**Background**

Survey contractors inspect dry pipes of 500 mm bore and more that people can't safely enter. They need a small tracked inspection robot that drives in, sends back pictures and can be pulled out again. Our integrator fits each one to a customer's site, often with an instrument of the customer's own. We expect to sell 50 a year.

**Goals**

- Send a live forward picture from an unlit pipe.
- Measure the distance to the pipe's crown, looking at least 40 degrees ahead and behind.
- Travel at 7 m/min or more on the level, dragging 25 m of tether.
- Run 1.8 hours on a charge.
- Carry 0.3 kg on top, on a free flat area of at least 140 x 100 mm.
- Make short runs without the tether, by 5 GHz Wi-Fi.

**Constraints**

- It goes in through a hatch 340 mm wide and 130 mm high, from a cradle 280 mm long.
- It crosses weld beads 10 mm high.
- Target mass is 2.5 kg, since one person lowers it by hand.
- Sealing is IP65. Pipe air reaches 30 °C.
- One person hauling on the tether may pull it out with 500 N.
- The console's stop button, a lost signal or a dead supply must stop the drives. On a 30 degree slope it may then creep at no more than 50 mm/s.
- The customer's tether ends in an eight-pole A-coded M12 plug, and the charger in a four-pole T-coded M12 plug.
- The integrator must be able to open it and change a drive or mend a damaged track with hand tools.
- Parts and assembly should cost no more than 2,500 US dollars each at this volume.

---

**What the pipe asks**

My parts add up to an estimated 2.87 kg. With the payload that is 3.17 kg, or 31 N, which I use as the weight below. Level travel with the tether is estimated at 0.27 N m per drive. Hauling puts 500 N on the rear.

**1. Level tracks on both sides of a low hull**

Tracks canted to the wall would seat fully in only one bore. At 120 mm from the middle the wall leans 28.7 degrees in a 500 mm pipe, but 17.5 degrees in an 800 mm one. Level tracks suit every bore and flat floors, and need no angled brackets.

The price is that in a round pipe each pad bears on its outer edge. In 500 mm bore the wall rises 1.8 mm between the pad's edge and the link's end. The 3 mm pad keeps the link off it.

**2. Motors end to end across the rear**

- *Lengthwise motors:* a motor with gearhead and encoder is 66 mm long and 25 mm across. Turned lengthwise behind the battery, it would stretch the crawler from 246 to 287 mm, too long for the cradle.
- *Motors inside the tracks:* even at 340 mm overall width, the plates would stand only 75 mm apart. Motor plus bearing housing needs 66 + 22 = 88 mm.
- *Chosen:* two motors in line take 132 mm of the 144 mm between their mounting faces.

**3. Keeping track load off the gearhead**

Peak pull and the whole weight on one sprocket add up to 21 + 31 = 52 N. The sprocket's middle is 48 mm from the motor face. On the 4 mm motor shaft that would give 52 x 48 / 6.28 = 397 MPa.

So a separate 10 mm stainless axle runs in two 10 x 19 x 5 bearings, 12 mm apart. The outboard one takes 52 x 32.5 / 12 = 141 N, against a static rating of about 600 N. Bearings, lip seal, carrier and motor form one cartridge, sealed by O-rings, which comes out sideways.

**4. Torque and speed**

| Per drive | Value |
|---|---|
| Needed on the level | 0.27 N m (estimate) |
| Motor, rated | 0.5 N m, or 10.5 N at the 47.4 mm pitch radius |
| Current limit | 1.0 N m, or 21 N |
| Track slips | about 12 N (estimate) |

One turn moves 22 x 13.5 = 297 mm, so 30 rpm gives 0.15 m/s. Climbing 30 degrees takes 0.37 N m for the weight alone. The level's 0.27 N m brings it to 0.64 N m, or 13.5 N, above both the rated torque and the estimated grip. So I don't expect it to climb that with 25 m of tether, and the buyer must say what slope it has to climb.

A holding brake would add cost and mass. Instead, relay contacts short the motors on a stop. A 43 rpm motor with 1.8 N m of stall torque then turns at 43 x 0.37 / 1.8 = 8.8 rpm, or 44 mm/s, before friction. With the winding at 49 °C it is about 49 mm/s.

**5. A track that opens**

A one-piece rubber belt needs a mould for a 540 mm loop, and one tear scraps it. I use 40 PA12 links a track, on 2 mm stainless pins. Only the small pads are moulded, in TPU, with one core half and two cavity plates. This choice follows the cost aim.

Thirty-five pads a track are ribbed. Five plain ones of the same height mark where the loop is closed. Each pin has a head at one end and an E-clip at the other, both within the link's width.

The sprocket's notches drive a tooth on each link, and a taller guide tooth runs between its two acetal discs. The idler axle is an eccentric with a 4.5 mm throw. Swinging it 70 degrees each way gives 2 x 4.5 x sin 70 = 8.5 mm of tension travel, set from outside.

**6. Nose, rollers and beads**

The idler is raised, so the track meets an obstacle on a ramp of about 46 degrees. Three acetal rollers a side run directly on stainless pins. With 31 N on one roller, the bore pressure is 31 / (6 x 45.5) = 0.11 MPa, or four times that with the load at one end. At 0.04 m/s that makes 0.02 MPa m/s, against about 0.1 for dry acetal, so ball bearings aren't needed there. The lowest fixed edge, on the inner plates, is 12 mm above the floor.

**7. A sintered hull and a lid that seals**

Bosses, battery fence, gussets and seal groove make the tub costly to mill and awkward to fold. At 50 a year an injection mould isn't worth its price. Sintered PA12 with 3 mm walls gives them all in one piece, with brass inserts for the screws.

A 3 mm sponge cord in a 1.9 mm groove is squeezed by 1.1 mm. Two catches and four screws hold the lid. The front rod crosses the catches, so its slots are open forward and it slides out with the side rails. The rod's front also stands 5 mm ahead of the lamp's face.

**8. Hauling from low down**

The recovery eye screws into an aluminium plate on the hull floor, between two gussets. Its M5 thread sees 500 / 14.2 = 35 MPa, against about 210 at yield. The plate presses on the wall at 500 / 264 = 1.9 MPa, against about 45 for PA12. The tether is tied to the eye, so its connector isn't pulled.

**9. A small head, forward on the lid**

A distance sensor sits in a nylon carrier that tilts 45 degrees each way. Carrier and sensor weigh a few grams, and the servo is rated at 0.05 N m. The leads set the load.

Keeping the head forward leaves about 164 x 120 mm of lid free. The rails clear the lid by 4.5 mm, so a payload can be strapped to them.

**10. Power, leads and heat**

The 11.1 V, 3 Ah pack lies low, just ahead of the motors, and is charged in place. The servo and the distance sensor need a 5 V supply of their own, so that a short on it doesn't stop the tracks. It isn't among the supply rails yet. The head's leads pass a potted gland, with a loop inside that lets the lid lift 100 mm. The aerial's jack sits outside the hull, where water would reach its contacts, so it is potted once its lead is plugged on. A tab on the aluminium tray carries the lamp's heat away from the front wall.

**Making, at 50 a year**

- *Sintered PA12:* hull, lid frame and links. Hull seats are machined afterwards, and the links' hinges are drilled in line.
- *Turned:* axles, rollers, idlers, hubs, bezels, motor carriers, housings and round posts. The drive axle's bearing seats are ground.
- *Milled:* acetal sprocket discs and the polycarbonate lid panel.
- *Laser cut, folded where needed:* side plates, tray and top frame.
- *Moulded:* 3,500 ribbed and 500 plain pads.
- *Bought:* gearmotors, servo, camera, computer, battery, bearings, seals, connectors and catches.

**Assembly**

1. Fit inserts, camera, rear fittings and recovery eye to the hull.
2. Build each track frame on its inner plate and screw it on, with the rear rod between the two frames.
3. Push in the drive cartridges, then fit the sprockets.
4. Pin the padded links on the bench. Close each loop at the nose and tension it.
5. Fit tray, lamp, boards, battery and leads.
6. Build the head on the lid, and pot the aerial's jack with its lead on. Glue the cord into the hull's rim, then fit the lid, its four screws and the catches.
7. Slide in the front rod with its rails, then leak-test and try the stop circuit.

*Service:* slacken two nuts and two set screws, and the rod slides out. The catches and four screws then free the lid. To change a drive, unplug its leads inside, split the track, take off the sprocket and undo four screws. The track frame stays on.

**Check against the brief**

The changes named below for mass and IP65 aren't in the model yet: it still has the present track units and hull, and an unsealed servo and distance sensor.

| Target | Verdict |
|---|---|
| 500 mm bore | Met for room: its top is about 160 mm above the pipe's bottom. Grip on the pad edges is to be tested |
| Hatch 340 x 130, cradle 280 | Met with a payload under 50 mm high: 300 wide, 112 high, 246 long |
| 10 mm beads | Met for clearance, 12 mm. Climbing is to be tested |
| 7 m/min | To be tested: 7.9 m/min at 9.2 V on the estimated load |
| 25 m of tether | To be tested |
| Forward picture | Camera and 2 W lamp fitted. Picture to be tested |
| Crown distance, 40 degrees | Met for tilt: 45 each way. Measuring is to be tested, and it gives no cross-section |
| 1.8 hours | To be tested: 33.3 Wh at 16 W is 2.1 h, less a reserve |
| 0.3 kg, 140 x 100 area | Met: about 164 x 120, and 3 N bends the 3 mm panel by under 0.1 mm |
| Wi-Fi | Aerial fitted. Range to be tested |
| 2.5 kg | Missed: about 2.87 kg, much of it in the track units. Before release the buyer must accept that, or track units and hull must shed 0.37 kg and have their strength worked out again |
| IP65 | Hull to be leak-tested. Missed for the head, which is open: before release it needs a servo and a distance sensor sealed to IP65. Their size and price have to be worked out, and they may add mass |
| 30 °C | To be tested: the hull's air may run 19 K warmer, at 49 °C. The limits of pack and boards have to be checked against that |
| 500 N | Met at the eye's thread and plate for a straight pull. The hull and a slanting pull are to be tested |
| Stop, 50 mm/s creep | Stop and creep are to be tested: 44 to 49 mm/s by calculation, without the tether's weight or the winding's own heat, which may take it past 50. That has to be worked out, and a brake added if it does. It doesn't hold still |
| Tether and charger plugs | Met: eight-pole A-coded and four-pole T-coded M12 sockets |
| Hand-tool service | Met by the steps above. Ten two-pole plugs are alike in two families, and the two encoder plugs are alike, so they need the wiring list. A mix-up could cross the motors or upset the stop loop, so they must also be coded before release |
| 2,500 dollars | Not costed: parts and assembly are still to be priced. Served by the mould-free hull, small pad mould, plain roller bores and absence of a brake |

design.py (build123d, millimetres) builds the pieces and their assembly, and ends with product, the parts list, where each made piece names the folder of its shop programs. Its other words: bodies: what moves as one, the first standing still; joins: how the copies of a body hold; joints: a tree, each at 0 in the pose drawn; couples: gears, screws, belts and cables; rolls: how it runs on the floor; cables: drawn only; order: each copy with the way it comes from, and how far; show: about six seconds of the product at work; along: threaded on before the wire is fixed; yearly: how many are made in a year; spec: the ratings, loads, sizes and flows of such a product; drives: what moves each axis; tools: tool points with their payload. Part 1 of 3:

FILE: design.py
"""Tracked pipe inspection crawler. x runs across, y from the front wall to the rear, z up from the floor."""
import cmath
import math

from build123d import *


SIDES = (-1, 1)
FOOT = (Align.CENTER, Align.CENTER, Align.MIN)
HEAD = (Align.CENTER, Align.CENTER, Align.MAX)
EDGE, LEAD_IN = 0.3, 0.5  # broken edge, lead-in chamfer
THREAD_PITCH = {2: 0.4, 2.5: 0.45, 3: 0.5, 4: 0.7, 5: 0.8}
CLEAR = {2: 2.4, 2.5: 2.9, 3: 3.4, 4: 4.5, 5: 5.5}
SINK_D = 6.8  # countersink for ISO 10642 M3

# Hull and lid
HULL_W, HULL_L, HULL_R = 173, 200, 6
HULL_Z, SEAM_Z, RIM_Z, LID_Z = 20, 60.5, 72, 78
WALL, SKIRT, SKIRT_GAP = 3, 2, 0.6
BOTTOM_R, LID_EDGE_R = 2.5, 2
UPSTAND = SKIRT + SKIRT_GAP
THICK_WALL = UPSTAND + WALL
FLOOR_Z = HULL_Z + WALL
LEDGE_H, RIM_H, RIM_W = 4.5, 3.5, 5.6
CORD_D, GROOVE_H = 3, 1.9  # sponge cord, soft enough not to bow the lid
GROOVE_MOUTH, GROOVE_FLOOR = 2.6, 3.8  # a dovetail, whose lips pinch the cord above its middle; lid and floor squeeze it by 37%
CORD_INSET, CORD_BEND_R = UPSTAND + RIM_W / 2, 3 * CORD_D  # the cord's centre line
PANEL_INSET = 2.5
PANEL_T, PANEL_GAP, LID_FLANGE = 3, 0.3, 9
PAD_H = 0.5  # seats of the side plates
FRONT_PAD_W, REAR_PAD_W = 62, 142
BOSS_D, BOSS_L = 10, 11
LUG_X, LUG_W, LUG_OUT, LUG_H, LID_LUG_H = 50, 12, 9, 10, 5  # rear lid screws
LUG_Y = HULL_L + LUG_OUT / 2
SIDE_LUG, SIDE_LUG_OUT, PILLAR_W, HEAD_ROOM = (87.5, 108), 5, 6, 7  # a lid screw at the middle of each long side

# Track loop
PITCH, LINKS = 13.5, 40
PLAIN_LINKS, RAMP_LINKS = 5, 2  # every link has a pad: plain ones mark where the loop is closed, with ribbed ones below them
TRACK_W, TRACK_X, KNUCKLES = 58, 120, 9
KNUCKLE_R, KNUCKLE_GAP = 2.5, 0.5
SEGMENT = TRACK_W / KNUCKLES
SPINE = (3.8, 10.5)
WINDOW, WINDOW_PITCH = (3.6, 2.4), 6
KEY_HEAD = (4, 1.5)  # long and high: behind the six outer windows the pad's rubber spreads into a head
TOOTH_BASE, TOOTH_TIP, TOOTH_H, TOOTH_W = 5.9, 2.4, 3.5, 20  # drive tooth inside each link
GUIDE_H, GUIDE_W, GUIDE_TIP = 5, 9.5, 4.4
TOOTH_TAPER = 1.5  # a side: it leads a link that has strayed back into the grooves and between the discs
PIN_D, PIN_HEAD_D, PIN_HEAD_H = 2, 3.2, 1.6
HINGE_W = TRACK_W - 2 * PIN_HEAD_H  # the outer knuckles stand back, so that the pin's head and its clip lie within the link
PIN_BORE, PIN_FLOAT, SPRUE_D = 2.1, 0.3, 0.8
RELIEF_BORE, RELIEF_KNUCKLES = 2.7, 3  # the middle knuckles lie beyond the drill, so they are sintered clear of the pin
PIN_GROOVE, PIN_GROOVE_W, PIN_CLIP_D, PIN_CLIP_T = 1.5, 0.5, 4, 0.4  # E-clip DIN 6799 1.5
CLIP_MOUTH = 0.83  # an E-clip's mouth, as a share of its groove
PAD_W, PAD_L, PAD_T, RIBS, RIB_H, RIB_BASE, RIB_TOP = 53, 12.8, 3, 4, 1.5, 2.4, 1
PAD_CORNER_R = 0.5
TREAD = KNUCKLE_R + PAD_T

# Wheels
TEETH = 22
PITCH_R = PITCH / 2 / math.sin(math.pi / TEETH)
DRIVE = (180, PITCH_R + TREAD)
IDLER_D, IDLER_W, IDLER_Z = 43, 36, 51
IDLER_THROW, IDLER_SWING = 4.5, 70
ROLLER_D, ROLLER_W = 22, 48
RAMP_FOOT_Y = 38
ROLLER_YS = (85, 126)  # behind the one at the foot of the ramp
ROLLER_GROOVE, GROOVE_DEEP = TOOTH_W + 1, GUIDE_H + 0.5
IDLER_GROOVE = TOOTH_W
DISC_T, DISC_GAP, DISC_BORE, DISC_PCD = 5, 10, 18, 27
DISC_HOLES, DISC_HOLE_D, DISC_HOLE_R = 8, 17, 29
NOTCH_PLAY, NOTCH_R = 0.6, 2.3  # the hinges' play makes the twelve links on the sprocket 1.1 longer when taut
HUB_D, HUB_L, DOWEL_D, DOWEL_TIGHT, DOWEL_PLAY = 36, 25, 4, 0.02, 0.03

# Track frames
PLATE_X = HULL_W / 2 + PAD_H
INNER_T, OUTER_T, SPACER_L, SPACER_D = 3, 2, 55, 8
INNER_X = PLATE_X + INNER_T
OUTER_X = INNER_X + SPACER_L
SPACERS = [(66, 62), (126, 70)]
FRAME_SCREWS = [(56, 34), (84, 53), (106, 36), (151, 53)]  # a key reaches them through the outer plate and the sprocket
FRAME_CLEAR, KEY_HOLE = 4.8, 8.5
END_TAP = 9
ROLLER_PIN_D, ROLLER_BORE, ROLLER_HUB_D, ROLLER_RELIEF_D, ROLLER_PLAY = 5.9, 6, 12, 7, 0.2
PIVOT_HOLE, IDLER_PIN_L, IDLER_PIN_OUT, IDLER_WAIST_D, IDLER_WAIST_L = 4.2, 12, 2.8, 12, 20

# Drive
MOTOR_X, MOTOR_D, GEARHEAD_L, CAN_L, ENCODER_L = 72, 25, 25, 31, 10
MOTOR_PILOT, MOTOR_HOLES, SHAFT_D, SHAFT_FLAT, SHAFT_L = 7, 17, 4, 1.5, 12  # face of a 25 mm gearmotor
CARRIER_D, CARRIER_BORE, CARRIER_WALL, FLANGE_D, FLANGE_T, FLANGE_PCD = 30, 24, 3, 48, 3, 40
DRIVE_BOSS_D, DRIVE_BOSS_L, CARRIER_CLEAR = 37, 10, 1.5
HOUSING_X, HOUSING_SPIGOT, HOUSING_T, SNOUT_D = 85, 8, 4, 26
RING_CORD, RING_GROOVE_W, RING_GROOVE_H, CARRIER_RING_Z, HOUSING_RING_Z = 1.5, 2, 1.2, 12.5, 5.5
BEARING_W, BEARING_SPAN = 5, 12
BALL_D, BALL_UP, RACE_PLAY = 2.4, 2.25, 0.1
AXLE_D, BEARING_D, SHOULDER_BORE = 10, 19, 16.5  # ball bearing 6800
IDLER_AXLE_D, IDLER_BEARING_D, IDLER_COLLAR_D, IDLER_BORE = 17, 26, 19.5, 23.5  # ball bearing 6803
IDLER_SLEEVE_BORE, IDLER_FLOAT = 17.1, 0.4
LAND_D, SEAL_D, SEAL_W = 12, 22, 4  # shaft seal 12 x 22 x 4
HUB_BORE, END_SCREW = 8, 4  # the hub bears on the land's shoulder over 38 mm2: 65 MPa with the M4 end screw at 2 N m
CLIP_GROOVE, CLIP_D, CLIP_T, END_FLOAT = 8, 16, 1, 0.1  # E-clip DIN 6799 8
AXLE_X, SOCKET_L, SHAFT_SCREW_X, SHAFT_SCREW_L, SHAFT_KEY_HOLE, FLAT_L, FLAT_DEEP = 76, 10, 80, 4, 4.6, 8, 0.8
FIT, RING_TIGHT, RING_LOOSE = 0.04, 0.005, 0.015  # off a spigot; each bearing has one ring tight and the other sliding
BEARING_XS = (HOUSING_X, HOUSING_X + BEARING_SPAN)
IDLER_SEAT_D = IDLER_BEARING_D - 0.08

# Cross rods and side rails
ROD_D, ROD_L, REAR_ROD_L, ROD_THREAD, ROD_PLAY = 4, 188, 182, 20, 0.3
FRONT_ROD, REAR_ROD = (-8, 61.5), (213.5, 75.5)
RAIL_D, RAIL_Z, RAIL_BEND_R, EYE_R, EYE_ANGLE = 3, 84, 7, 3.8, 270  # the rail passes 1 above the thumb nut
THIN_NUT_H = 2
RAIL_X = PLATE_X - THIN_NUT_H - RAIL_D / 2
CLAMP_W, CLAMP_L, CLAMP_BELOW, CLAMP_ABOVE = 9, 12, 5, 13  # high enough for the rail and its set screw
THUMB_D, THUMB_T, CLAMP_SCREW_L = 12, 3, 8

# Front wall
LAMP_X, CAMERA_X, OPTICS_Z = -18, 18, 48.5
LAMP_D, LAMP_H, LAMP_WINDOW_D = 22, 5, 19.5
LAMP_STEM, LAMP_PITCH, LAMP_STEM_L, LAMP_BORE = 12, 1, 14.5, 5  # M12 x 1
WINDOW_T, WINDOW_PLAY, LAMP_BOARD_D, LAMP_BOARD_T, LAMP_FLOOR, LAMP_LEADS = 1.5, 0.2, 17, 0.8, 1.2, 2.8
BEZEL_D, BEZEL_H, CAMERA_WINDOW_D, CAMERA_HOLES = 14, 3, 12, 31
BEZEL_STEM, BEZEL_PITCH, BEZEL_STEM_L, BEZEL_BORE = 10, 0.75, 11.5, 7.5  # M10 x 0.75
CAMERA_POST_D, CAMERA_POST_L, CAMERA_POST_TAP = 5, 19, 6.5
CAMERA_ZS = [OPTICS_Z + s * CAMERA_HOLES / 2 for s in SIDES]
CAMERA_RIM_D, CAMERA_RIM_T = 16, 1.5
PORT_THREAD, PORT_CORD, PORT_PLAY = 12, 1.5, 0.3  # O-rings 12 x 1.5 round the other stems
PORT_SEAT_D, PORT_SEAT_H = 16, 1.15
CATCH_X, CATCH_W, CATCH_ZS, CATCH_T, CATCH_HOLES, CATCH_SCREW_Z = 55, 26, (52, 64.5), 1.5, 18, 55.5
BAIL_D, BAIL_Y, BAIL_Z, KEEPER_ZS, KEEPER_SCREW_Z = 1.5, -2.4, 70.5, (65.6, 73), 67.6
FOOT_X = 54
FOOT_L, FOOT_W, FOOT_H = 40, 12, 9
FOOT_HOLES = [(-16.5, 6), (0, 2.5), (16.5, 6)]  # along the foot, above the floor
FOOT_TAPS, FOOT_TAP_Y, FOOT_THREAD = (-8.5, 8.5), 8.5, 6

# Rear wall
PORT_Z = FLOOR_Z + 12  # a 14 mm ring spanner sweeps 10.6 round each nut
BREATHER_AT, SOCKET_AT, SWITCH_AT, CHARGE_AT = REAR_PORTS = [(x, PORT_Z) for x in (-61, -36, 36, 61)]
EYE_PLATE = (24, 8, 12)  # across, thick, high; it stands on the floor, which takes the tether's pull in its own plane
EYE_AT = (0, FLOOR_Z + EYE_PLATE[2] / 2)
GUSSET_X, GUSSET_T, GUSSET_H, GUSSET_FLAT = 14.5, 4, 16.5, 18
PORT_HEAD_D, PORT_HEAD_AF, SOCKET_NOSE_D, SOCKET_NOSE_H = 20, 19, 14, 13
PORT_STEM_L, PORT_FLATS, PORT_FLATS_PLAY = 11, 10.5, 0.1  # two flats on each fitting's thread key it in the wall
PORT_WASHER_D, PORT_WASHER_T = 18, 1  # DIN 988 12 x 18 x 1

# Inside
TRAY_W, TRAY_YS, TRAY_T, TRAY_NOTCH = 150, (7, 116), 1.5, (32, 36)
TAB_W, TAB_TOP, TAB_RELIEF, TAB_BEND_R = 24, 60, (2, 12), 1.5  # a tab under the lamp's nut leads its heat into the tray
TRAY_Z = FLOOR_Z + FOOT_H
TRAY_BOSSES = [(s * 38, 104) for s in SIDES]
TRAY_SCREWS = [(s * FOOT_X + dx, WALL + FOOT_TAP_Y) for s in SIDES for dx in FOOT_TAPS] + TRAY_BOSSES
STANDOFF_D, STANDOFF_L = 4.2, 8
BOARD_W, BOARD_L, BOARD_T, BOARD_R, BOARD_HOLE = 72, 56, 1.6, 2, 3.2
BOARD_HOLES = [(sx * 32, sy * 24) for sx in SIDES for sy in SIDES]
BOARD_Z = TRAY_Z + STANDOFF_L
DRIVER_AT, CONTROLLER_AT, COMPUTER_AT, CONVERTER_AT = (38, 86), (-38, 86), (-53, 36), (53, 38)
COMPUTER_W, CONVERTER_SIZE = 40, (41, 24)
COMPUTER_HOLES = [(sx * 17, sy * 17) for sx in SIDES for sy in SIDES]
CONVERTER_HOLES = [(s * 17, 0) for s in SIDES]
STANDOFFS = [(at[0] + x, at[1] + y) for at, holes in ((DRIVER_AT, BOARD_HOLES), (CONTROLLER_AT, BOARD_HOLES), (COMPUTER_AT, COMPUTER_HOLES), (CONVERTER_AT, CONVERTER_HOLES))
             for x, y in holes]
XH_H, VH_H, XH_PITCH, VH_PITCH, VH_HOLE, VH_PIN_ROW = 9.8, 16.5, 2.5, 3.96, 1.7, 0.55  # JST headers with their plugs
# reference: (series, poles, x, y, turn) on each board
DRIVER_PLUGS = {"J1": ("VH", 2, 10.5, 21, 0), "J2": ("VH", 2, 0, 21, 0), "J3": ("XH", 2, -31.5, 14.5, 90), "J4": ("XH", 2, -21, 23.5, 0),
                "J5": ("XH", 2, 22, 23.5, 0), "J6": ("XH", 2, 21, -23.5, 0), "J7": ("XH", 10, -31.5, -5.5, 90), "J8": ("XH", 3, 31.5, -2, 90), "J9": ("XH", 2, 31.5, 13, 90)}
CONTROLLER_PLUGS = {"J1": ("XH", 10, 31.5, -5.5, 90), "J2": ("XH", 4, 2, 23.5, 0), "J3": ("XH", 4, 19, 23.5, 0), "J4": ("XH", 2, 31.5, 14.5, 90),
                    "J5": ("XH", 9, 10, -23.5, 0), "J6": ("XH", 5, -14.5, 23.5, 0)}
ETHERNET_SOCKET, USB_SOCKET = ((16, 21, 13.5), (3, 9.5)), ((13, 6, 14), (6, -13))  # size, and place on the computer
ETHERNET_PLUG, USB_PLUG, USB_BLADE, USB_TAIL = (11.7, 11, 8), (15, 8, 11), (12, 4.5, 9), 12
ETHERNET_Z, ETHERNET_LATCH, ETHERNET_LATCH_Y = BOARD_Z + BOARD_T + 8, (6, 2, 0.6), -3
BATTERY, BATTERY_Y, FENCE_T, FENCE_H = (112, 36, 26), 138, 2, 6
LINER_W, LINER_T, LINER_SQUEEZE = 2.8, 5, 0.8
POCKET = [size + 2 * (LINER_W - LINER_SQUEEZE) for size in BATTERY[:2]]
STRAP_X, STRAP_L, STRAP_W, FOAM_L, FOAM_T, FOAM_SQUEEZE = 64, 138, 16, 100, 3, 1
STRAP_Z = FLOOR_Z + BATTERY[2] + FOAM_T - FOAM_SQUEEZE

# Top mechanism
TILT_Y, TILT_Z = 47, 99.5
POSTS = [(s * x, y) for x, y in ((29, 38), (14, 58.5)) for s in SIDES]
POST_D, POST_L = 5, 13.7
POST_WASHER_D, POST_WASHER_T = 9, 0.8  # ISO 7093 M3, on both faces of the lid
TOP_W, TOP_YS, TOP_T, TOP_LEG, TOP_BEND_R, TOP_WINDOW = 71, (32, 72), 1, 6, 1, (13.6, 17)
TOP_Z = LID_Z + POST_WASHER_T + POST_L + TOP_T
GLAND_D, GLAND_H, GLAND_THREAD = 21, 4, 12
CARRIER_SIZE, SENSOR_D, SENSOR_H, SENSOR_SUNK, LEAD_HOLE = (12.5, 12, 12), 7, 3, 2.5, 2.5
SENSOR_SEAT = SENSOR_D + 0.1  # bonded
SPLINE_D, SPLINE_L, PIVOT_D, PIVOT_L, PIVOT_IN = 4, 2.8, 2, 10, 3
CARRIER_SOCKETS = [(1, SPLINE_D - 0.1, SPLINE_L), (-1, PIVOT_D + 0.1, PIVOT_IN + 0.5)]  # side, diameter, depth
SERVO_X, SERVO_SIZE, SERVO_SHAFT, SERVO_TAB_X, SERVO_HOLES = 11, (18, 20, 8.4), 5, 15, 24  # sub-micro servo
BLOCK_T, BLOCK_H, SERVO_POST_L, PIVOT_POST_L, PIVOT_POST_X = 5, 9, 9, 13, -9.5
SERVO_MID_Y = TILT_Y + SERVO_SIZE[1] / 2 - SERVO_SHAFT
SERVO_POST_X = SERVO_TAB_X + 1 + BLOCK_T / 2
SERVO_POST_END, SERVO_POST_SCREW, PIVOT_POST_SCREW = 1.9, 4.6, 4
BLOCK_SCREWS = [(SERVO_POST_X, SERVO_MID_Y + s * (SERVO_HOLES / 2 + SERVO_POST_SCREW)) for s in SIDES] + [(PIVOT_POST_X, TILT_Y + s * PIVOT_POST_SCREW) for s in SIDES]
BEACON_AT, AERIAL_L, AERIAL_LEAN = (12.5, 36.5), 18, 20
AERIAL_D, AERIAL_FOOT, LUG_T = 1.2, 4, 0.5  # above its insulator the whip is a quarter wave at 5.3 GHz
TOP_PLUG_L, TOP_PLUG_H, TOP_PLUG_PITCH = 12, 3.6, 1.25  # in-line plugs under the frame
TOP_PLUGS = {"Servo plug": (3, (26, 63), 0), "Sensor plug": (4, (-22, 55), 0), "Beacon plug": (2, (-2, 35.2), 90)}  # poles, place, turn


def ring_of(count, diameter, start=45):
    return [(diameter / 2 * math.cos(a), diameter / 2 * math.sin(a)) for a in (math.radians(start + 360 * k / count) for k in range(count))]


# ---------------------------------------------------------------- the run of the track

def pin_radius(wheel_d):
    """Radius of the hinge pins on a plain wheel."""
    return math.hypot(wheel_d / 2 + KNUCKLE_R, PITCH / 2)


def lay_pins(idler_y):
    """LINKS + 1 pins a pitch apart: from the foot of the ramp along the floor, round the sprocket and the idler, and down the ramp."""
    wheels = [(complex(RAMP_FOOT_Y, TREAD), 0), (complex(*DRIVE), PITCH_R), (complex(idler_y, IDLER_Z), pin_radius(IDLER_D))] * 2
    line, angle = [], 0
    for (a, ra), (b, rb) in zip(wheels, wheels[1:]):
        leave = cmath.phase(b - a) - math.acos((ra - rb) / abs(b - a))
        wrap = (leave - angle) % math.tau
        line += [a + cmath.rect(ra, angle + wrap * k / 180) for k in range(181 if ra else 1)]
        angle = leave
    pins, k = [line[0]], 0
    for _ in range(LINKS):
        while abs(line[k + 1] - pins[-1]) < PITCH:
            k += 1
        way = (line[k + 1] - line[k]) / abs(line[k + 1] - line[k])
        off = (line[k] - pins[-1]) / way
        pins.append(line[k] + way * (math.sqrt(PITCH ** 2 - off.imag ** 2) - off.real))
    return [(p.real, p.imag) for p in pins]


def taut_idler(forward=20, back=40):
    """Where the eccentric brings the idler when the loop is taut."""
    for _ in range(20):
        middle = (forward + back) / 2
        forward, back = (forward, middle) if lay_pins(middle)[-1][0] > RAMP_FOOT_Y else (middle, back)
    return round(middle, 2)


IDLER = (taut_idler(), IDLER_Z)
PINS = lay_pins(IDLER[0])[:-1]
LINK_ANGLES = [math.degrees(math.atan2(b[1] - a[1], b[0] - a[0])) for a, b in zip(PINS, PINS[1:] + PINS[:1])]
PLAIN = range(LINKS - RAMP_LINKS - PLAIN_LINKS, LINKS - RAMP_LINKS)
RIBBED = [k for k in range(LINKS) if k not in PLAIN]
ROLLER_RIDE = KNUCKLE_R + ROLLER_D / 2
ROLLERS = [(y, TREAD + ROLLER_RIDE) for y in (round(RAMP_FOOT_Y + ROLLER_RIDE * math.tan(math.radians(-LINK_ANGLES[-1] / 2)), 1), *ROLLER_YS)]
LAST_PIN = max(PINS)
NOTCH_ANGLE = math.atan2(LAST_PIN[1] - DRIVE[1], LAST_PIN[0] - DRIVE[0]) + math.pi / 2  # with 22 teeth a notch stands square to each pin
IDLER_PIVOT, IDLER_LOCK = [(IDLER[0], IDLER_Z - s * IDLER_THROW) for s in SIDES]
FRAME_HOLES = [*SPACERS, *ROLLERS]
FLANGE_HOLES = [(DRIVE[0] + u, DRIVE[1] + v) for u, v in ring_of(4, FLANGE_PCD)]


def link_place(x, k):
    return Location((x, *PINS[k]), (LINK_ANGLES[k], 0, 0))


def along_link(k, turn=0):
    """The way in which link k runs; turned by -90, out of the loop."""
    angle = math.radians(LINK_ANGLES[k] + turn)
    return 0, math.cos(angle), math.sin(angle)


# ---------------------------------------------------------------- sketches and sections

def stepped(*corners):
    """A turned outline as (radius, z) from corners (diameter, z[, chamfer])."""
    points = [Vector(c[0] / 2, c[1]) for c in corners]
    out = []
    for k, corner in enumerate(corners):
        cut = [points[k] + (points[k + s] - points[k]).normalized() * corner[2] for s in SIDES] if len(corner) > 2 else [points[k]]
        out += [(round(p.X, 4), round(p.Y, 4)) for p in cut]
    return out


def section(outside, inside=()):
    """Half section between an outer and an inner outline, both rising in z."""
    points = [*outside, *reversed(inside)]
    with BuildSketch(Plane.XZ) as s:
        Polygon(*[p for k, p in enumerate(points) if p != points[k - 1]], align=None)
    return s.sketch


def ring_groove(d, z):
    """Section of the O-ring groove in a spigot of diameter d."""
    with BuildSketch(Plane.XZ) as s:
        with Locations((d / 2, z)):
            Rectangle(2 * RING_GROOVE_H, RING_GROOVE_W)
    return s.sketch


def drilled_depth(size, depth):
    return depth + 3 * THREAD_PITCH[size]


def tap_drill(size):
    return round(size - THREAD_PITCH[size], 2)


def drilled_hole(d, depth):
    """A blind hole from z = 0 down, with the drill's point."""
    with BuildPart() as hole:
        revolve(section([(0, -depth - 0.3 * d), (d / 2, -depth), (d / 2, 0), (0, 0)]), Axis.Z)
    return hole.part


def blind_thread(size, depth):
    """A tapped hole from z = 0 down, with its drilled run-out."""
    core = drilled_hole(tap_drill(size), drilled_depth(size, depth))
    with BuildPart() as hole:
        add(core)
        Cylinder(size / 2, depth, align=HEAD)
    return hole.part


def hull_outline(inset, z, radius=None):
    """The hull's plan, moved in by inset."""
    with BuildSketch(Plane.XY.offset(z)) as s:
        with Locations((0, HULL_L / 2)):
            RectangleRounded(HULL_W - 2 * inset, HULL_L - 2 * inset, radius or max(HULL_R - inset, 1))
    return s.sketch


def cord_outline(inset, z):
    """The same, with corners that follow the lid's cord."""
    return hull_outline(inset, z, CORD_BEND_R + CORD_INSET - inset)


def double_d(d, across_flats):
    with BuildSketch() as s:
        Circle(d / 2)
        Rectangle(across_flats, d + 1, mode=Mode.INTERSECT)
    return s.sketch


def keyed_hole():
    """Takes the flatted thread of a rear fitting, which then can't turn."""
    return double_d(PORT_THREAD + PORT_PLAY, PORT_FLATS + PORT_FLATS_PLAY)


def rounded_polygon(points, radius):
    with BuildSketch() as s:
        Polygon(*points, align=None)
        fillet(s.vertices(), radius)
    return s.sketch


def at(origin, z_dir=(0, 0, 1), x_dir=None):
    return Plane(origin, x_dir or ((0, 1, 0) if abs(z_dir[0]) == 1 else (1, 0, 0)), z_dir).location


def across(s, x, yz, way=1, x_dir=None):
    """On side s, x from the middle, with its own z pointing outward (way 1) or inward (-1)."""
    return at((s * x, *yz), (s * way, 0, 0), x_dir)


def front(x, z, y=0, way=1):
    return at((x, y, z), (0, -way, 0))


def rear(x, z, y=HULL_L, way=1):
    return at((x, y, z), (0, way, 0))


# place, thread, and the diameter and depth of the seal's seat
FRONT_PORTS = [(front(LAMP_X, OPTICS_Z), LAMP_STEM, PORT_SEAT_D, PORT_SEAT_H), (front(CAMERA_X, OPTICS_Z), BEZEL_STEM, CAMERA_RIM_D + PORT_PLAY, CAMERA_RIM_T)]
BACK_PORTS = [(rear(*p), PORT_THREAD, PORT_SEAT_D, PORT_SEAT_H) for p in REAR_PORTS]
SIDE_LUGS = [(s * SIDE_LUG[0], SIDE_LUG[1]) for s in SIDES]
FOOT_SCREWS = [(s * FOOT_X + dx, FLOOR_Z + dz) for s in SIDES for dx, dz in FOOT_HOLES]
CATCH_SCREWS = [(s * CATCH_X + k * CATCH_HOLES / 2, CATCH_SCREW_Z) for s in SIDES for k in SIDES]


# ---------------------------------------------------------------- hull and lid

def make_hull_tub():
    with BuildPart() as tub:
        extrude(hull_outline(0, HULL_Z), SEAM_Z - SKIRT_GAP - HULL_Z)
        fillet(tub.edges().group_by(Axis.Z)[0], BOTTOM_R)
        extrude(hull_outline(UPSTAND, FLOOR_Z), RIM_Z - FLOOR_Z)
        chamfer(tub.edges().group_by(Axis.Z)[-1], EDGE)
        for inset, top in ((WALL, SEAM_Z - LEDGE_H), (THICK_WALL, RIM_Z - RIM_H)):
            extrude(hull_outline(inset, FLOOR_Z), top - FLOOR_Z, mode=Mode.SUBTRACT)
        extrude(cord_outline(UPSTAND + RIM_W, RIM_Z), -RIM_H, mode=Mode.SUBTRACT)
        # thicker walls behind the fittings
        for width, y in ((FRONT_PAD_W, THICK_WALL - WALL / 2), (REAR_PAD_W, HULL_L - THICK_WALL + WALL / 2)):
            with Locations((0, y, FLOOR_Z)):
                Box(width, WALL, SEAM_Z - LEDGE_H - FLOOR_Z, align=FOOT)
        # side walls: drive bosses and blind bosses for the track frames
        with Locations(*[across(s, PLATE_X, DRIVE) for s in SIDES]):
            Cylinder(DRIVE_BOSS_D / 2, DRIVE_BOSS_L, align=HEAD)
            CounterSinkHole(CARRIER_D / 2, CARRIER_D / 2 + LEAD_IN, DRIVE_BOSS_L, 90)
            with Locations((0, 0, -DRIVE_BOSS_L)):
                Cylinder(CARRIER_D / 2 + LEAD_IN, PLATE_X - DRIVE_BOSS_L - MOTOR_X + LEAD_IN, align=HEAD, mode=Mode.SUBTRACT)
        with Locations(*[across(s, PLATE_X, p) for s in SIDES for p in FRAME_SCREWS]):
            Cylinder(BOSS_D / 2, BOSS_L, align=HEAD)
            Cylinder(2.5, BOSS_L - 2, align=HEAD, mode=Mode.SUBTRACT)
        with Locations(*[(x - math.copysign(1, x), y, SEAM_Z) for x, y in SIDE_LUGS]):
            Box(2 * SIDE_LUG_OUT + 2, LUG_W, LUG_H, align=HEAD)
        with Locations(*[(*p, SEAM_Z) for p in SIDE_LUGS]):
            Hole(2, LUG_H)
        for place, stem, seat, deep in FRONT_PORTS:
            with Locations(place):
                CounterBoreHole((stem + PORT_PLAY) / 2, seat / 2, deep, THICK_WALL)
        # front wall
        with Locations(*[front(*p) for p in CATCH_SCREWS]):
            with Locations((0, 0, -1)):
                Cylinder(4, 7, align=HEAD)
            Cylinder(2, 6, align=HEAD, mode=Mode.SUBTRACT)
        with Locations(*[front(*p) for p in FOOT_SCREWS]):
            Hole(CLEAR[2] / 2, WALL)
        with Locations(*[front(CAMERA_X, z) for z in CAMERA_ZS]):
            Hole(CLEAR[2.5] / 2, THICK_WALL)
        # rear wall
        for place, _, seat, deep in BACK_PORTS:
            with Locations(place):
                Hole(seat / 2, deep)
            extrude(place * keyed_hole(), -THICK_WALL, mode=Mode.SUBTRACT)
        with Locations(rear(*EYE_AT)):
            Hole(CLEAR[5] / 2, THICK_WALL)
        wall, fence = HULL_L - WALL, BATTERY_Y + POCKET[1] / 2
        with BuildSketch(*[Plane.YZ.offset(s * GUSSET_X) for s in SIDES]):
            Polygon((fence, FLOOR_Z), (wall, FLOOR_Z), (wall, FLOOR_Z + GUSSET_H), (wall - GUSSET_FLAT, FLOOR_Z + GUSSET_H), (fence, FLOOR_Z + FENCE_H), align=None)
        extrude(amount=GUSSET_T / 2, both=True)
        with Locations(*[(s * LUG_X, LUG_Y, SEAM_Z) for s in SIDES]):
            Box(LUG_W, LUG_OUT, LUG_H, align=HEAD)
            Hole(2, LUG_H)
        # floor: bosses for the tray and the battery strap, and the battery's fence
        for places, top in ((TRAY_BOSSES, TRAY_Z), ([(s * STRAP_X, BATTERY_Y) for s in SIDES], STRAP_Z)):
            with Locations(*[(*p, top) for p in places]):
                Cylinder(BOSS_D / 2, top - FLOOR_Z, align=HEAD)
                Cylinder(2, 7.5, align=HEAD, mode=Mode.SUBTRACT)
        with BuildSketch(Plane.XY.offset(FLOOR_Z)):
            with Locations((0, BATTERY_Y)):
                RectangleRounded(POCKET[0] + 2 * FENCE_T, POCKET[1] + 2 * FENCE_T, 4 + FENCE_T)
                RectangleRounded(*POCKET, 4, mode=Mode.SUBTRACT)
        extrude(amount=FENCE_H)
        # the cord's groove
        with BuildSketch(Plane.YZ):
            with Locations((CORD_INSET, RIM_Z)):
                Polygon((-GROOVE_MOUTH / 2, 0), (-GROOVE_FLOOR / 2, -GROOVE_H), (GROOVE_FLOOR / 2, -GROOVE_H), (GROOVE_MOUTH / 2, 0), align=None)
        sweep(path=cord_outline(CORD_INSET, RIM_Z).wire(), mode=Mode.SUBTRACT)
    return tub.part


def make_lid_frame():
    with BuildPart() as frame:
        extrude(hull_outline(0, SEAM_Z), LID_Z - SEAM_Z)
        fillet(frame.edges().group_by(Axis.Z)[-1], LID_EDGE_R)
        extrude(hull_outline(SKIRT, SEAM_Z), RIM_Z - SEAM_Z, mode=Mode.SUBTRACT)
        extrude(cord_outline(LID_FLANGE, RIM_Z), LID_Z - RIM_Z, mode=Mode.SUBTRACT)
        extrude(hull_outline(PANEL_INSET, LID_Z), -PANEL_T, mode=Mode.SUBTRACT)
        # the skirt clears the drive bosses and the upper camera screw
        with Locations(at((0, *DRIVE), (1, 0, 0))):
            Cylinder(DRIVE_BOSS_D / 2 + 0.5, HULL_W, mode=Mode.SUBTRACT)
        with BuildSketch(Plane.XZ):
            with Locations((CAMERA_X, SEAM_Z)):
                SlotCenterToCenter(2 * (CAMERA_ZS[1] - SEAM_Z), 5.6, rotation=90)
        extrude(amount=-SKIRT, mode=Mode.SUBTRACT)
        with Locations(*[rear(s * CATCH_X, KEEPER_SCREW_Z, SKIRT) for s in SIDES]):
            CounterSinkHole(1.1, 2, SKIRT, 90)
        with Locations(*[(s * LUG_X, LUG_Y, SEAM_Z + LID_LUG_H) for s in SIDES]):
            Box(LUG_W, LUG_OUT, LID_LUG_H, align=HEAD)
            Hole(CLEAR[3] / 2, LID_LUG_H)
        with Locations(*[(*p, LID_Z - PANEL_T) for p in SIDE_LUGS]):
            Box(PILLAR_W, LUG_W, LID_Z - PANEL_T - SEAM_Z, align=HEAD)
            Box(HEAD_ROOM + 1, HEAD_ROOM, PANEL_T, align=FOOT, mode=Mode.SUBTRACT)
            Hole(CLEAR[3] / 2)
    return frame.part


def make_lid_panel():
    with BuildPart() as panel:
        extrude(hull_outline(PANEL_INSET + PANEL_GAP, 0), PANEL_T)
        with Locations((0, TILT_Y)):
            Hole(GLAND_THREAD / 2 + 0.1)
        with Locations(*POSTS):
            Hole(CLEAR[3] / 2)
    return panel.part


def make_lid_gasket():
    with BuildPart() as gasket:
        with BuildSketch(Plane.YZ):
            with Locations((CORD_INSET, 0)):
                Circle(CORD_D / 2)
        sweep(path=cord_outline(CORD_INSET, 0).wire())
    return gasket.part


def make_catch():
    low, high = CATCH_ZS
    with BuildPart() as catch:
        with Locations((0, (low + high) / 2)):
            Box(CATCH_W, high - low, CATCH_T, align=FOOT)
            fillet(catch.edges().filter_by(Axis.Z), 1)
            Box(10, high - low - 2, 4, align=FOOT)  # lever
            fillet(catch.edges().group_by(Axis.Z)[-1], 0.8)
        with Locations(at((0, SEAM_Z, -BAIL_Y), (1, 0, 0))):
            Cylinder(1.5, CATCH_W)
        with Locations(*[(s * CATCH_HOLES / 2, CATCH_SCREW_Z) for s in SIDES]):
            Hole(CLEAR[3] / 2)
    return catch.part


def make_catch_bail():
    half, pivot = CATCH_W / 2 + 1, SEAM_Z - 1.5
    with BuildPart() as bail:
        with BuildLine(Plane.XY.offset(-BAIL_Y)):
            FilletPolyline((-half, pivot), (-half, SEAM_Z + 2.5), (-7, BAIL_Z), (7, BAIL_Z), (half, SEAM_Z + 2.5), (half, pivot), radius=5)
        with BuildSketch(Plane((-half, pivot, -BAIL_Y), z_dir=(0, 1, 0))):
            Circle(BAIL_D / 2)
        sweep()
        with Locations(*[at((s * CATCH_W / 2, pivot, -BAIL_Y), (s, 0, 0)) for s in SIDES]):
            Cylinder(2, 6.5, align=FOOT)
    return bail.part


def make_keeper():
    low, high = KEEPER_ZS
    seat = BAIL_Z - BAIL_D / 2
    with BuildPart() as keeper:
        with BuildSketch(Plane.YZ):
            Polygon((low, 0), (high, 0), (high, 1), (seat, 1), (seat, 3.3), (seat + 0.8, 3.3), (seat + 0.8, 4.2), (low, 4.2), align=None)
        extrude(amount=2.8, both=True)
        with Locations((0, KEEPER_SCREW_Z)):
            Cylinder(1, 3.6, align=FOOT, mode=Mode.SUBTRACT)  # M2
    return keeper.part


# ---------------------------------------------------------------- rods and rails

RAIL_RISE = RAIL_Z - FRONT_ROD[1] - RAIL_BEND_R
RAIL_RUN = REAR_ROD[0] + CLAMP_L / 2 + 1 - (FRONT_ROD[0] - EYE_R + RAIL_BEND_R)


def round_rod(length):
    with BuildPart() as rod:
        Cylinder(ROD_D / 2, length)
        chamfer(rod.edges().filter_by(GeomType.CIRCLE), LEAD_IN)
    return rod.part


def make_cross_rod():
    """The front rod, M4 at both ends."""
    return round_rod(ROD_L)


def make_rear_rod():
    """Plain: it sticks in the side plates, and its two clamps keep it there."""
    return round_rod(REAR_ROD_L)


def make_side_rail():
    """Its origin is the middle of the eye, which lies round the front rod."""
    with BuildPart() as rail:
        with BuildLine() as line:
            CenterArc((0, 0), EYE_R, 180 + EYE_ANGLE, -EYE_ANGLE)
            Line((-EYE_R, 0), (-EYE_R, RAIL_RISE))
            bend = CenterArc((RAIL_BEND_R - EYE_R, RAIL_RISE), RAIL_BEND_R, 180, -90)
            run = Line(bend @ 1, bend @ 1 + Vector(RAIL_RUN, 0))
        with BuildSketch(Plane(run @ 1, z_dir=(1, 0, 0))):
            Circle(RAIL_D / 2)
        sweep()
    return rail.part


CLAMP_RAIL = (RAIL_Z - REAR_ROD[1], RAIL_X - PLATE_X)


def make_rod_clamp():
    """z points outward along the rod, y up, x along the rail; z = 0 lies on the side plate."""
    with BuildPart() as clamp:
        with Locations((0, CLAMP_ABOVE)):
            Box(CLAMP_L, CLAMP_BELOW + CLAMP_ABOVE, CLAMP_W, align=(Align.CENTER, Align.MAX, Align.MAX))
        Hole(ROD_D / 2 + 0.1)
        with Locations(at((0, *CLAMP_RAIL), (1, 0, 0))):
            Hole(RAIL_D / 2 + 0.05)
        with Locations(at((0, 0, -CLAMP_W / 2), (1, 0, 0))):
            Hole(2)  # M4
        with Locations(at((0, *CLAMP_RAIL), (0, 1, 0))):
            Cylinder(1.5, CLAMP_ABOVE, align=FOOT, mode=Mode.SUBTRACT)  # M3
    return clamp.part


THUMB_OUTSIDE = stepped((4, 0), (THUMB_D, 0, LEAD_IN), (THUMB_D, THUMB_T, LEAD_IN), (4, THUMB_T))


def make_thumb_nut():
    """Knurled; it locks the screw that holds the clamp on the rear rod."""
    with BuildPart() as nut:
        revolve(section(THUMB_OUTSIDE), Axis.Z)
    return nut.part


# ---------------------------------------------------------------- tracks

WINDOW_XS = [k * WINDOW_PITCH for k in range(-4, 5)]
KEY_XS = [x for x in WINDOW_XS if abs(x) > TOOTH_W / 2]  # the windows over the tooth are blind
ON_LINK = Pos(0, PITCH / 2, -KNUCKLE_R)  # the middle of a link's outer face
SPRUE_X, SPRUE_Y = HINGE_W / 2 - SPRUE_D, (SPINE[1] + PITCH - KNUCKLE_R) / 2  # across the gap between the spine and the next link's outer knuckle


def link_hollows(head_h):
    """The windows behind a link's outer face, z = 0, with their pockets head_h deep."""
    with BuildPart() as hollows:
        with Locations(*[(x, 0) for x in WINDOW_XS]):
            Box(*WINDOW, KNUCKLE_R, align=FOOT)
        with Locations(*[(x, 0, KNUCKLE_R) for x in KEY_XS]):
            Box(WINDOW[0], KEY_HEAD[0], head_h, align=FOOT)
    return hollows.part


def link_body():
    """Spine, knuckles and teeth: pins along x at y = 0 and y = PITCH, the inside of the loop toward +z."""
    middle = PITCH / 2
    with BuildPart() as body:
        with Locations((0, sum(SPINE) / 2)):
            Box(TRACK_W, SPINE[1] - SPINE[0], 2 * KNUCKLE_R)
        for k in range(KNUCKLES):
            x0, x1 = max(k * SEGMENT - (TRACK_W - KNUCKLE_GAP) / 2, -HINGE_W / 2), min((k + 1) * SEGMENT - (TRACK_W + KNUCKLE_GAP) / 2, HINGE_W / 2)
            with BuildSketch(Plane.YZ.offset(x0)):
                with Locations(((PITCH * (k % 2) + middle) / 2, 0)):
                    SlotCenterToCenter(middle, 2 * KNUCKLE_R)
            extrude(amount=x1 - x0)
        for width, high, tip in ((TOOTH_W, TOOTH_H, TOOTH_TIP), (GUIDE_W, GUIDE_H, GUIDE_TIP)):
            for z, size in ((0, (width, TOOTH_BASE)), (high, (width - 2 * TOOTH_TAPER, tip))):
                with BuildSketch(Plane((0, middle, KNUCKLE_R + z))):
                    Rectangle(*size)
            loft(ruled=True)
    return body.part


def track_link():
    """The hinge pin runs free in every knuckle."""
    body, hollows = link_body(), link_hollows(KNUCKLE_R)
    with BuildPart() as link:
        add(body)
        with Locations(ON_LINK):
            add(hollows, mode=Mode.SUBTRACT)
        with Locations(*[at((0, y, 0), (1, 0, 0)) for y in (0, PITCH)]):
            Hole(PIN_BORE / 2)
            Cylinder(RELIEF_BORE / 2, RELIEF_KNUCKLES * SEGMENT, mode=Mode.SUBTRACT)
    return link.part


def make_track_chain():
    """The links of one loop, sintered together so that each hinge is drilled in line."""
    link = track_link()
    with BuildPart() as chain:
        with Locations(*[link_place(0, k) for k in range(LINKS)]):
            add(link)
            # two break-off sprues tie each link to the next while it is drilled; they shear when the hinge is first folded, by 6 N at the link's end,
            # and the links are tumbled, padded and pinned loose; the sprues stay in the drawing
            with Locations(*[at((s * SPRUE_X, SPRUE_Y, 0), (0, 1, 0)) for s in SIDES]):
                Cylinder(SPRUE_D / 2, SPRUE_D)
    return chain.part


PIN_L = TRACK_W - PIN_HEAD_H
PIN_OUTSIDE = stepped((0, -PIN_L), (PIN_D, -PIN_L, EDGE), (PIN_D, 0), (PIN_HEAD_D, 0), (PIN_HEAD_D, PIN_HEAD_H, EDGE), (0, PIN_HEAD_H))
PIN_GROOVE_ZS = (-HINGE_W - PIN_FLOAT - PIN_GROOVE_W, -HINGE_W - PIN_FLOAT)


def make_hinge_pin():
    """Its head keeps it from walking inward, and an E-clip from walking out."""
    with BuildPart() as pin:
        revolve(section(PIN_OUTSIDE), Axis.Z)
        revolve(section(*[[(d / 2, z) for z in PIN_GROOVE_ZS] for d in (PIN_GROOVE, PIN_HEAD_D)]), Axis.Z, mode=Mode.SUBTRACT)
    return pin.part


def make_track_pad():
    """Moulded onto the link's face, z = 0, to which it fuses, and keyed through its windows; the ribs point to -z."""
    base, keys = PAD_T - RIB_H, link_hollows(KEY_HEAD[1])
    with BuildPart() as pad:
        with BuildSketch(Plane.YZ):
            Rectangle(PAD_L, base, align=(Align.CENTER, Align.MAX))
            with Locations((0, -base)):
                with GridLocations(PITCH / RIBS, 0, RIBS, 1):
                    Polygon((-RIB_BASE / 2, 0), (-RIB_TOP / 2, -RIB_H), (RIB_TOP / 2, -RIB_H), (RIB_BASE / 2, 0), align=None)
        extrude(amount=PAD_W / 2, both=True)
        add(keys)
    return pad.part


def make_plain_pad():
    """A pad without ribs, whose face repeats the link's knuckles and windows."""
    keys = link_hollows(KEY_HEAD[1])
    notch_ys = (SPINE[1], SPINE[0] - PITCH)  # each notch starts at the spine and lies over a neighbour's knuckle
    with BuildPart() as pad:
        with BuildSketch() as outline:
            Rectangle(PAD_W, PAD_L)
            with Locations(*[((k - KNUCKLES // 2) * SEGMENT, notch_ys[k % 2]) for k in range(KNUCKLES)]):
                Rectangle(SEGMENT + KNUCKLE_GAP, PITCH, mode=Mode.SUBTRACT)
            fillet(outline.vertices(), PAD_CORNER_R)
        # of the same rubber, as high and keyed like the ribbed pad, so that the tread runs level all round
        extrude(amount=-PAD_T)
        with Locations(*[(x, 0, -PAD_T) for x in WINDOW_XS]):
            Box(*WINDOW, RIB_H, align=FOOT, mode=Mode.SUBTRACT)
        add(keys)
    return pad.part


# ---------------------------------------------------------------- track frames

LUG_NOTCH = (SIDE_LUG[1] - LUG_W / 2 - 2, SIDE_LUG[1] + LUG_W / 2 + 2, SEAM_Z - LUG_H - 2)
INNER_OUTLINE = [(-13.5, 55), (3, 55), (9, 42), (38, 12), (134, 12), (198, 28), (218.5, 52), (218.5, 79.7), (208.5, 79.7), (208.5, 68.5), (201, 68.5), (195, 77),
                 (LUG_NOTCH[1], 77), LUG_NOTCH[1:], LUG_NOTCH[::2], (LUG_NOTCH[0], 68), (-13.5, 68)]
INNER_WINDOWS = [[(65, 27), (96, 27), (96, 44), (65, 44)], [(123, 29), (141, 29), (141, 60), (123, 60)], [(38, 43), (58, 43), (58, 58), (38, 58)]]
# the lower edge is arched between the rollers, so that the links can give way to a bead or a stone
FOOT_Z, ARCH_Z, FOOT_HALF, ARCH_RUN = 14.5, 22, 6.5, 7.5
ARCHES = [p for (a, _), (b, _) in zip(ROLLERS, ROLLERS[1:])
          for p in ((a + FOOT_HALF, FOOT_Z), (a + FOOT_HALF + ARCH_RUN, ARCH_Z), (b - FOOT_HALF - ARCH_RUN, ARCH_Z), (b - FOOT_HALF, FOOT_Z))]
OUTER_OUTLINE = [(15, 41), (ROLLERS[0][0] - 5, FOOT_Z), *ARCHES, (133, FOOT_Z), (133, 77), (15, 62)]
OUTER_WINDOWS = [[(73, 30), (122, 30), (122, 63), (73, 59)]]

def make_right_inner_plate():
    """x and y are the robot's y and z; the countersunk face, z = 0, lies on the hull."""
    with BuildPart() as plate:
        with BuildSketch():
            add(rounded_polygon(INNER_OUTLINE, 3))
            for window in INNER_WINDOWS:
                add(rounded_polygon(window, 6), mode=Mode.SUBTRACT)
            with Locations((INNER_OUTLINE[0][0], FRONT_ROD[1])):  # open to the front: rod and rails slide out to free the lid
                SlotCenterToCenter(2 * (FRONT_ROD[0] - INNER_OUTLINE[0][0]), ROD_D + ROD_PLAY, mode=Mode.SUBTRACT)
            for places, d in (([DRIVE], CARRIER_D + CARRIER_CLEAR), (FRAME_SCREWS, FRAME_CLEAR), ([REAR_ROD], ROD_D + ROD_PLAY), ([IDLER_PIVOT], PIVOT_HOLE), (FLANGE_HOLES, 3)):  # M3
                with Locations(*places):
                    Circle(d / 2, mode=Mode.SUBTRACT)
        extrude(amount=INNER_T)
        with Locations(*[at((*p, 0), (0, 0, -1)) for p in FRAME_HOLES]):
            CounterSinkHole(CLEAR[3] / 2, SINK_D / 2, INNER_T, 90)
    return plate.part


def make_left_inner_plate():
    right = make_right_inner_plate()
    with BuildPart() as plate:
        add(right)
        mirror(about=Plane.XY.offset(INNER_T / 2), mode=Mode.REPLACE)
    return plate.part


def make_outer_plate():
    with BuildPart() as plate:
        with BuildSketch():
            add(rounded_polygon(OUTER_OUTLINE, 6))
            for window in OUTER_WINDOWS:
                add(rounded_polygon(window, 6), mode=Mode.SUBTRACT)
            with BuildLine(mode=Mode.PRIVATE):
                swing = CenterArc(IDLER_PIVOT, 2 * IDLER_THROW, -90 - IDLER_SWING, 2 * IDLER_SWING)
            SlotArc(swing, CLEAR[4], mode=Mode.SUBTRACT)
            for places, d in (([IDLER_PIVOT], PIVOT_HOLE), (FRAME_HOLES, CLEAR[3]), (FRAME_SCREWS[:1], KEY_HOLE)):
                with Locations(*places):
                    Circle(d / 2, mode=Mode.SUBTRACT)
        extrude(amount=OUTER_T)
    return plate.part


def bar_outside(d, length):
    return stepped((0, 0), (d, 0, EDGE), (d, length, EDGE), (0, length))


def tapped_bar(d, length, size, depth):
    with BuildPart() as bar:
        revolve(section(bar_outside(d, length)), Axis.Z)
        with Locations(at((0, 0, 0), (0, 0, -1)), (0, 0, length)):
            add(blind_thread(size, depth), mode=Mode.SUBTRACT)
    return bar.part


def make_spacer():
    return tapped_bar(SPACER_D, SPACER_L, 3, END_TAP)


def make_roller_pin():
    return tapped_bar(ROLLER_PIN_D, SPACER_L, 3, END_TAP)


def wheel_outside(d, width, groove, low, high):
    """A drum with the groove for the links' teeth, from the points low to the points high."""
    core, g = d - 2 * GROOVE_DEEP, groove / 2
    return stepped(*low, (d, -width / 2, LEAD_IN), (d, -g, LEAD_IN), (core, -g), (core, g), (d, g, LEAD_IN), (d, width / 2, LEAD_IN), *high)


IDLER_SEAT = IDLER_W / 2 - BEARING_W
IDLER_OUTSIDE = wheel_outside(IDLER_D, IDLER_W, IDLER_GROOVE, [(IDLER_BEARING_D + 2, -IDLER_W / 2)], [(IDLER_BEARING_D + 2, IDLER_W / 2)])
IDLER_INSIDE = stepped((IDLER_BEARING_D + 2, -IDLER_W / 2), (IDLER_SEAT_D, -IDLER_W / 2, EDGE), (IDLER_SEAT_D, -IDLER_SEAT), (IDLER_BORE, -IDLER_SEAT),
                       (IDLER_BORE, IDLER_SEAT), (IDLER_SEAT_D, IDLER_SEAT), (IDLER_SEAT_D, IDLER_W / 2, EDGE), (IDLER_BEARING_D + 2, IDLER_W / 2))


def make_idler():
    with BuildPart() as idler:
        revolve(section(IDLER_OUTSIDE, IDLER_INSIDE), Axis.Z)
    return idler.part


IDLER_AXLE_ENDS = (INNER_X - TRACK_X, OUTER_X - TRACK_X)
IDLER_JOURNAL_D, IDLER_PIN_HOLE = IDLER_AXLE_D - RING_LOOSE, IDLER_PIN_L - IDLER_PIN_OUT + 2
IDLER_COLLAR_Z = -IDLER_W / 2 - IDLER_FLOAT / 2
IDLER_AXLE_OUTSIDE = stepped((0, IDLER_AXLE_ENDS[0]), (IDLER_COLLAR_D, IDLER_AXLE_ENDS[0], LEAD_IN), (IDLER_COLLAR_D, IDLER_COLLAR_Z), (IDLER_JOURNAL_D, IDLER_COLLAR_Z),
                             (IDLER_JOURNAL_D, -IDLER_WAIST_L / 2, LEAD_IN), (IDLER_WAIST_D, -IDLER_WAIST_L / 2), (IDLER_WAIST_D, IDLER_WAIST_L / 2),
                             (IDLER_JOURNAL_D, IDLER_WAIST_L / 2, LEAD_IN), (IDLER_JOURNAL_D, IDLER_AXLE_ENDS[1], LEAD_IN), (0, IDLER_AXLE_ENDS[1]))
IDLER_SLEEVE_L = IDLER_AXLE_ENDS[1] + IDLER_COLLAR_Z
IDLER_SLEEVE_OUTSIDE = stepped((IDLER_SLEEVE_BORE, 0), (IDLER_COLLAR_D, 0), (IDLER_COLLAR_D, IDLER_SLEEVE_L), (IDLER_SLEEVE_BORE, IDLER_SLEEVE_L))


def make_idler_axle():
    """It swings on a pin and a screw that lie in one line off its middle, so it stays square; a second screw in the outer plate's arc sets and locks it."""
    with BuildPart() as axle:
        revolve(section(IDLER_AXLE_OUTSIDE), Axis.Z)
        with Locations(*[(s * IDLER_THROW, 0, IDLER_AXLE_ENDS[1]) for s in SIDES]):
            add(blind_thread(4, END_TAP + 1), mode=Mode.SUBTRACT)
        with Locations(at((IDLER_THROW, 0, IDLER_AXLE_ENDS[0]), (0, 0, -1))):
            add(drilled_hole(DOWEL_D - DOWEL_TIGHT, IDLER_PIN_HOLE), mode=Mode.SUBTRACT)
    return axle.part


def make_idler_sleeve():
    """Stands between the outboard bearing's inner ring and the outer plate; the axle's collar stops the inboard one."""
    with BuildPart() as sleeve:
        revolve(section(IDLER_SLEEVE_OUTSIDE), Axis.Z)
    return sleeve.part


ROLLER_ENDS = (INNER_X + ROLLER_PLAY - TRACK_X, OUTER_X - ROLLER_PLAY - TRACK_X)
ROLLER_RELIEF_Z = -ROLLER_W / 2 + 3
ROLLER_OUTSIDE = wheel_outside(ROLLER_D, ROLLER_W, ROLLER_GROOVE, [(ROLLER_RELIEF_D, ROLLER_ENDS[0]), (ROLLER_HUB_D, ROLLER_ENDS[0], EDGE), (ROLLER_HUB_D, -ROLLER_W / 2)],
                               [(ROLLER_HUB_D, ROLLER_W / 2), (ROLLER_HUB_D, ROLLER_ENDS[1], EDGE), (ROLLER_BORE, ROLLER_ENDS[1])])
ROLLER_INSIDE = stepped((ROLLER_RELIEF_D, ROLLER_ENDS[0]), (ROLLER_RELIEF_D, ROLLER_RELIEF_Z), (ROLLER_BORE, ROLLER_RELIEF_Z + 0.3), (ROLLER_BORE, ROLLER_ENDS[1]))


def make_road_roller():
    with BuildPart() as roller:
        revolve(section(ROLLER_OUTSIDE, ROLLER_INSIDE), Axis.Z)
    return roller.part


# ---------------------------------------------------------------- drives

CARRIER_L = INNER_X + FLANGE_T - MOTOR_X
CARRIER_OUTSIDE = stepped((MOTOR_PILOT, 0), (CARRIER_D - FIT, 0, LEAD_IN), (CARRIER_D - FIT, CARRIER_L - FLANGE_T), (FLANGE_D, CARRIER_L - FLANGE_T, EDGE),
                          (FLANGE_D, CARRIER_L, EDGE), (CARRIER_BORE + 2, CARRIER_L))
CARRIER_INSIDE = stepped((MOTOR_PILOT, 0), (MOTOR_PILOT, CARRIER_WALL), (CARRIER_BORE, CARRIER_WALL), (CARRIER_BORE, CARRIER_L, LEAD_IN), (CARRIER_BORE + 2, CARRIER_L))


def make_motor_carrier():
    with BuildPart() as carrier:
        revolve(section(CARRIER_OUTSIDE, CARRIER_INSIDE), Axis.Z)
        revolve(ring_groove(CARRIER_D, CARRIER_RING_Z), Axis.Z, mode=Mode.SUBTRACT)
        with Locations(*ring_of(4, FLANGE_PCD), *ring_of(2, MOTOR_HOLES, 0)):
            Hole(CLEAR[3] / 2)
        with Locations(at((0, 0, SHAFT_SCREW_X - MOTOR_X), (0, 1, 0))):  # for the axle's set screw, on the dry side of both O-rings
            Hole(SHAFT_KEY_HOLE / 2)
    return carrier.part


SEAL_Z = BEARING_SPAN + BEARING_W + 1
HOUSING_L, HOUSING_FLANGE = SEAL_Z + SEAL_W, HOUSING_SPIGOT + HOUSING_T
HOUSING_OUTSIDE = stepped((BEARING_D + 2, 0), (CARRIER_BORE - FIT, 0, LEAD_IN), (CARRIER_BORE - FIT, HOUSING_SPIGOT), (FLANGE_D, HOUSING_SPIGOT, EDGE),
                          (FLANGE_D, HOUSING_FLANGE, EDGE), (SNOUT_D, HOUSING_FLANGE), (SNOUT_D, HOUSING_L, EDGE), (SEAL_D + 2, HOUSING_L))
HOUSING_INSIDE = stepped((BEARING_D + 2, 0), (BEARING_D - RING_TIGHT, 0, EDGE), (BEARING_D - RING_TIGHT, BEARING_W), (SHOULDER_BORE, BEARING_W), (SHOULDER_BORE, BEARING_SPAN),
                         (BEARING_D + RING_LOOSE, BEARING_SPAN), (BEARING_D + RING_LOOSE, SEAL_Z, EDGE), (SEAL_D, SEAL_Z), (SEAL_D, HOUSING_L, LEAD_IN), (SEAL_D + 2, HOUSING_L))


def make_seal_housing():
    """Holds both bearings of the axle and its seal, in line with the motor by its spigot in the carrier."""
    with BuildPart() as housing:
        revolve(section(HOUSING_OUTSIDE, HOUSING_INSIDE), Axis.Z)
        revolve(ring_groove(CARRIER_BORE, HOUSING_RING_Z), Axis.Z, mode=Mode.SUBTRACT)
        with Locations(*ring_of(4, FLANGE_PCD)):
            Hole(CLEAR[3] / 2)
    return housing.part


CLIP_X = HOUSING_X - END_FLOAT - CLIP_T
CLIP_ZS = (CLIP_X - AXLE_X, CLIP_X - AXLE_X + CLIP_T + 0.05)
AXLE_L = TRACK_X + HUB_L / 2 - 0.5 - AXLE_X
# diameter and where it ends: the inboard bearing slides on, the outboard one is pressed on, then the seal's land and the sprocket's seat
AXLE_STEPS = [(AXLE_D - RING_LOOSE, BEARING_XS[1] - 1 - AXLE_X), (AXLE_D + RING_TIGHT, BEARING_XS[1] + BEARING_W - AXLE_X), (LAND_D, TRACK_X - HUB_L / 2 - AXLE_X), (HUB_BORE - FIT, AXLE_L)]
(SLIDE_D, SLIDE_END), (JOURNAL_D, JOURNAL_END), (_, LAND_END), (AXLE_END_D, _) = AXLE_STEPS
AXLE_OUTSIDE = stepped((0, 0), (SLIDE_D, 0, LEAD_IN), (SLIDE_D, SLIDE_END), (JOURNAL_D, SLIDE_END + LEAD_IN), (JOURNAL_D, JOURNAL_END), (LAND_D, JOURNAL_END),
                       (LAND_D, LAND_END, EDGE), (AXLE_END_D, LAND_END), (AXLE_END_D, AXLE_L, LEAD_IN), (0, AXLE_L))
SOCKET_D, AXLE_TAP = SHAFT_D + 0.01, 10
END_WASHER_D, END_WASHER_T = 12, 1.6  # DIN 7349 M4: it bridges the hub's bore


def make_drive_axle():
    with BuildPart() as axle:
        revolve(section(AXLE_OUTSIDE), Axis.Z)
        revolve(section([(CLIP_GROOVE / 2, z) for z in CLIP_ZS], [(AXLE_D / 2, z) for z in CLIP_ZS]), Axis.Z, mode=Mode.SUBTRACT)
        with Locations(at((0, 0, 0), (0, 0, -1))):  # reamed for the gearmotor's 4 mm shaft
            add(drilled_hole(SOCKET_D, SOCKET_L), mode=Mode.SUBTRACT)
            Cone(SOCKET_D / 2, SOCKET_D / 2 + EDGE, EDGE, align=HEAD, mode=Mode.SUBTRACT)
        with Locations(at((0, 0, SHAFT_SCREW_X - AXLE_X), (1, 0, 0))):
            Cylinder(2, AXLE_D, align=FOOT, mode=Mode.SUBTRACT)  # M4
        with Locations((HUB_BORE / 2, 0, TRACK_X - AXLE_X)):
            Box(2 * FLAT_DEEP, HUB_BORE, FLAT_L, mode=Mode.SUBTRACT)
        with Locations((0, 0, AXLE_L)):
            add(blind_thread(END_SCREW, AXLE_TAP), mode=Mode.SUBTRACT)
    return axle.part


DISC_DOWELS = ring_of(2, DISC_PCD, 90)  # 11 teeth apart, so that both discs stand tooth to tooth whichever way they go on
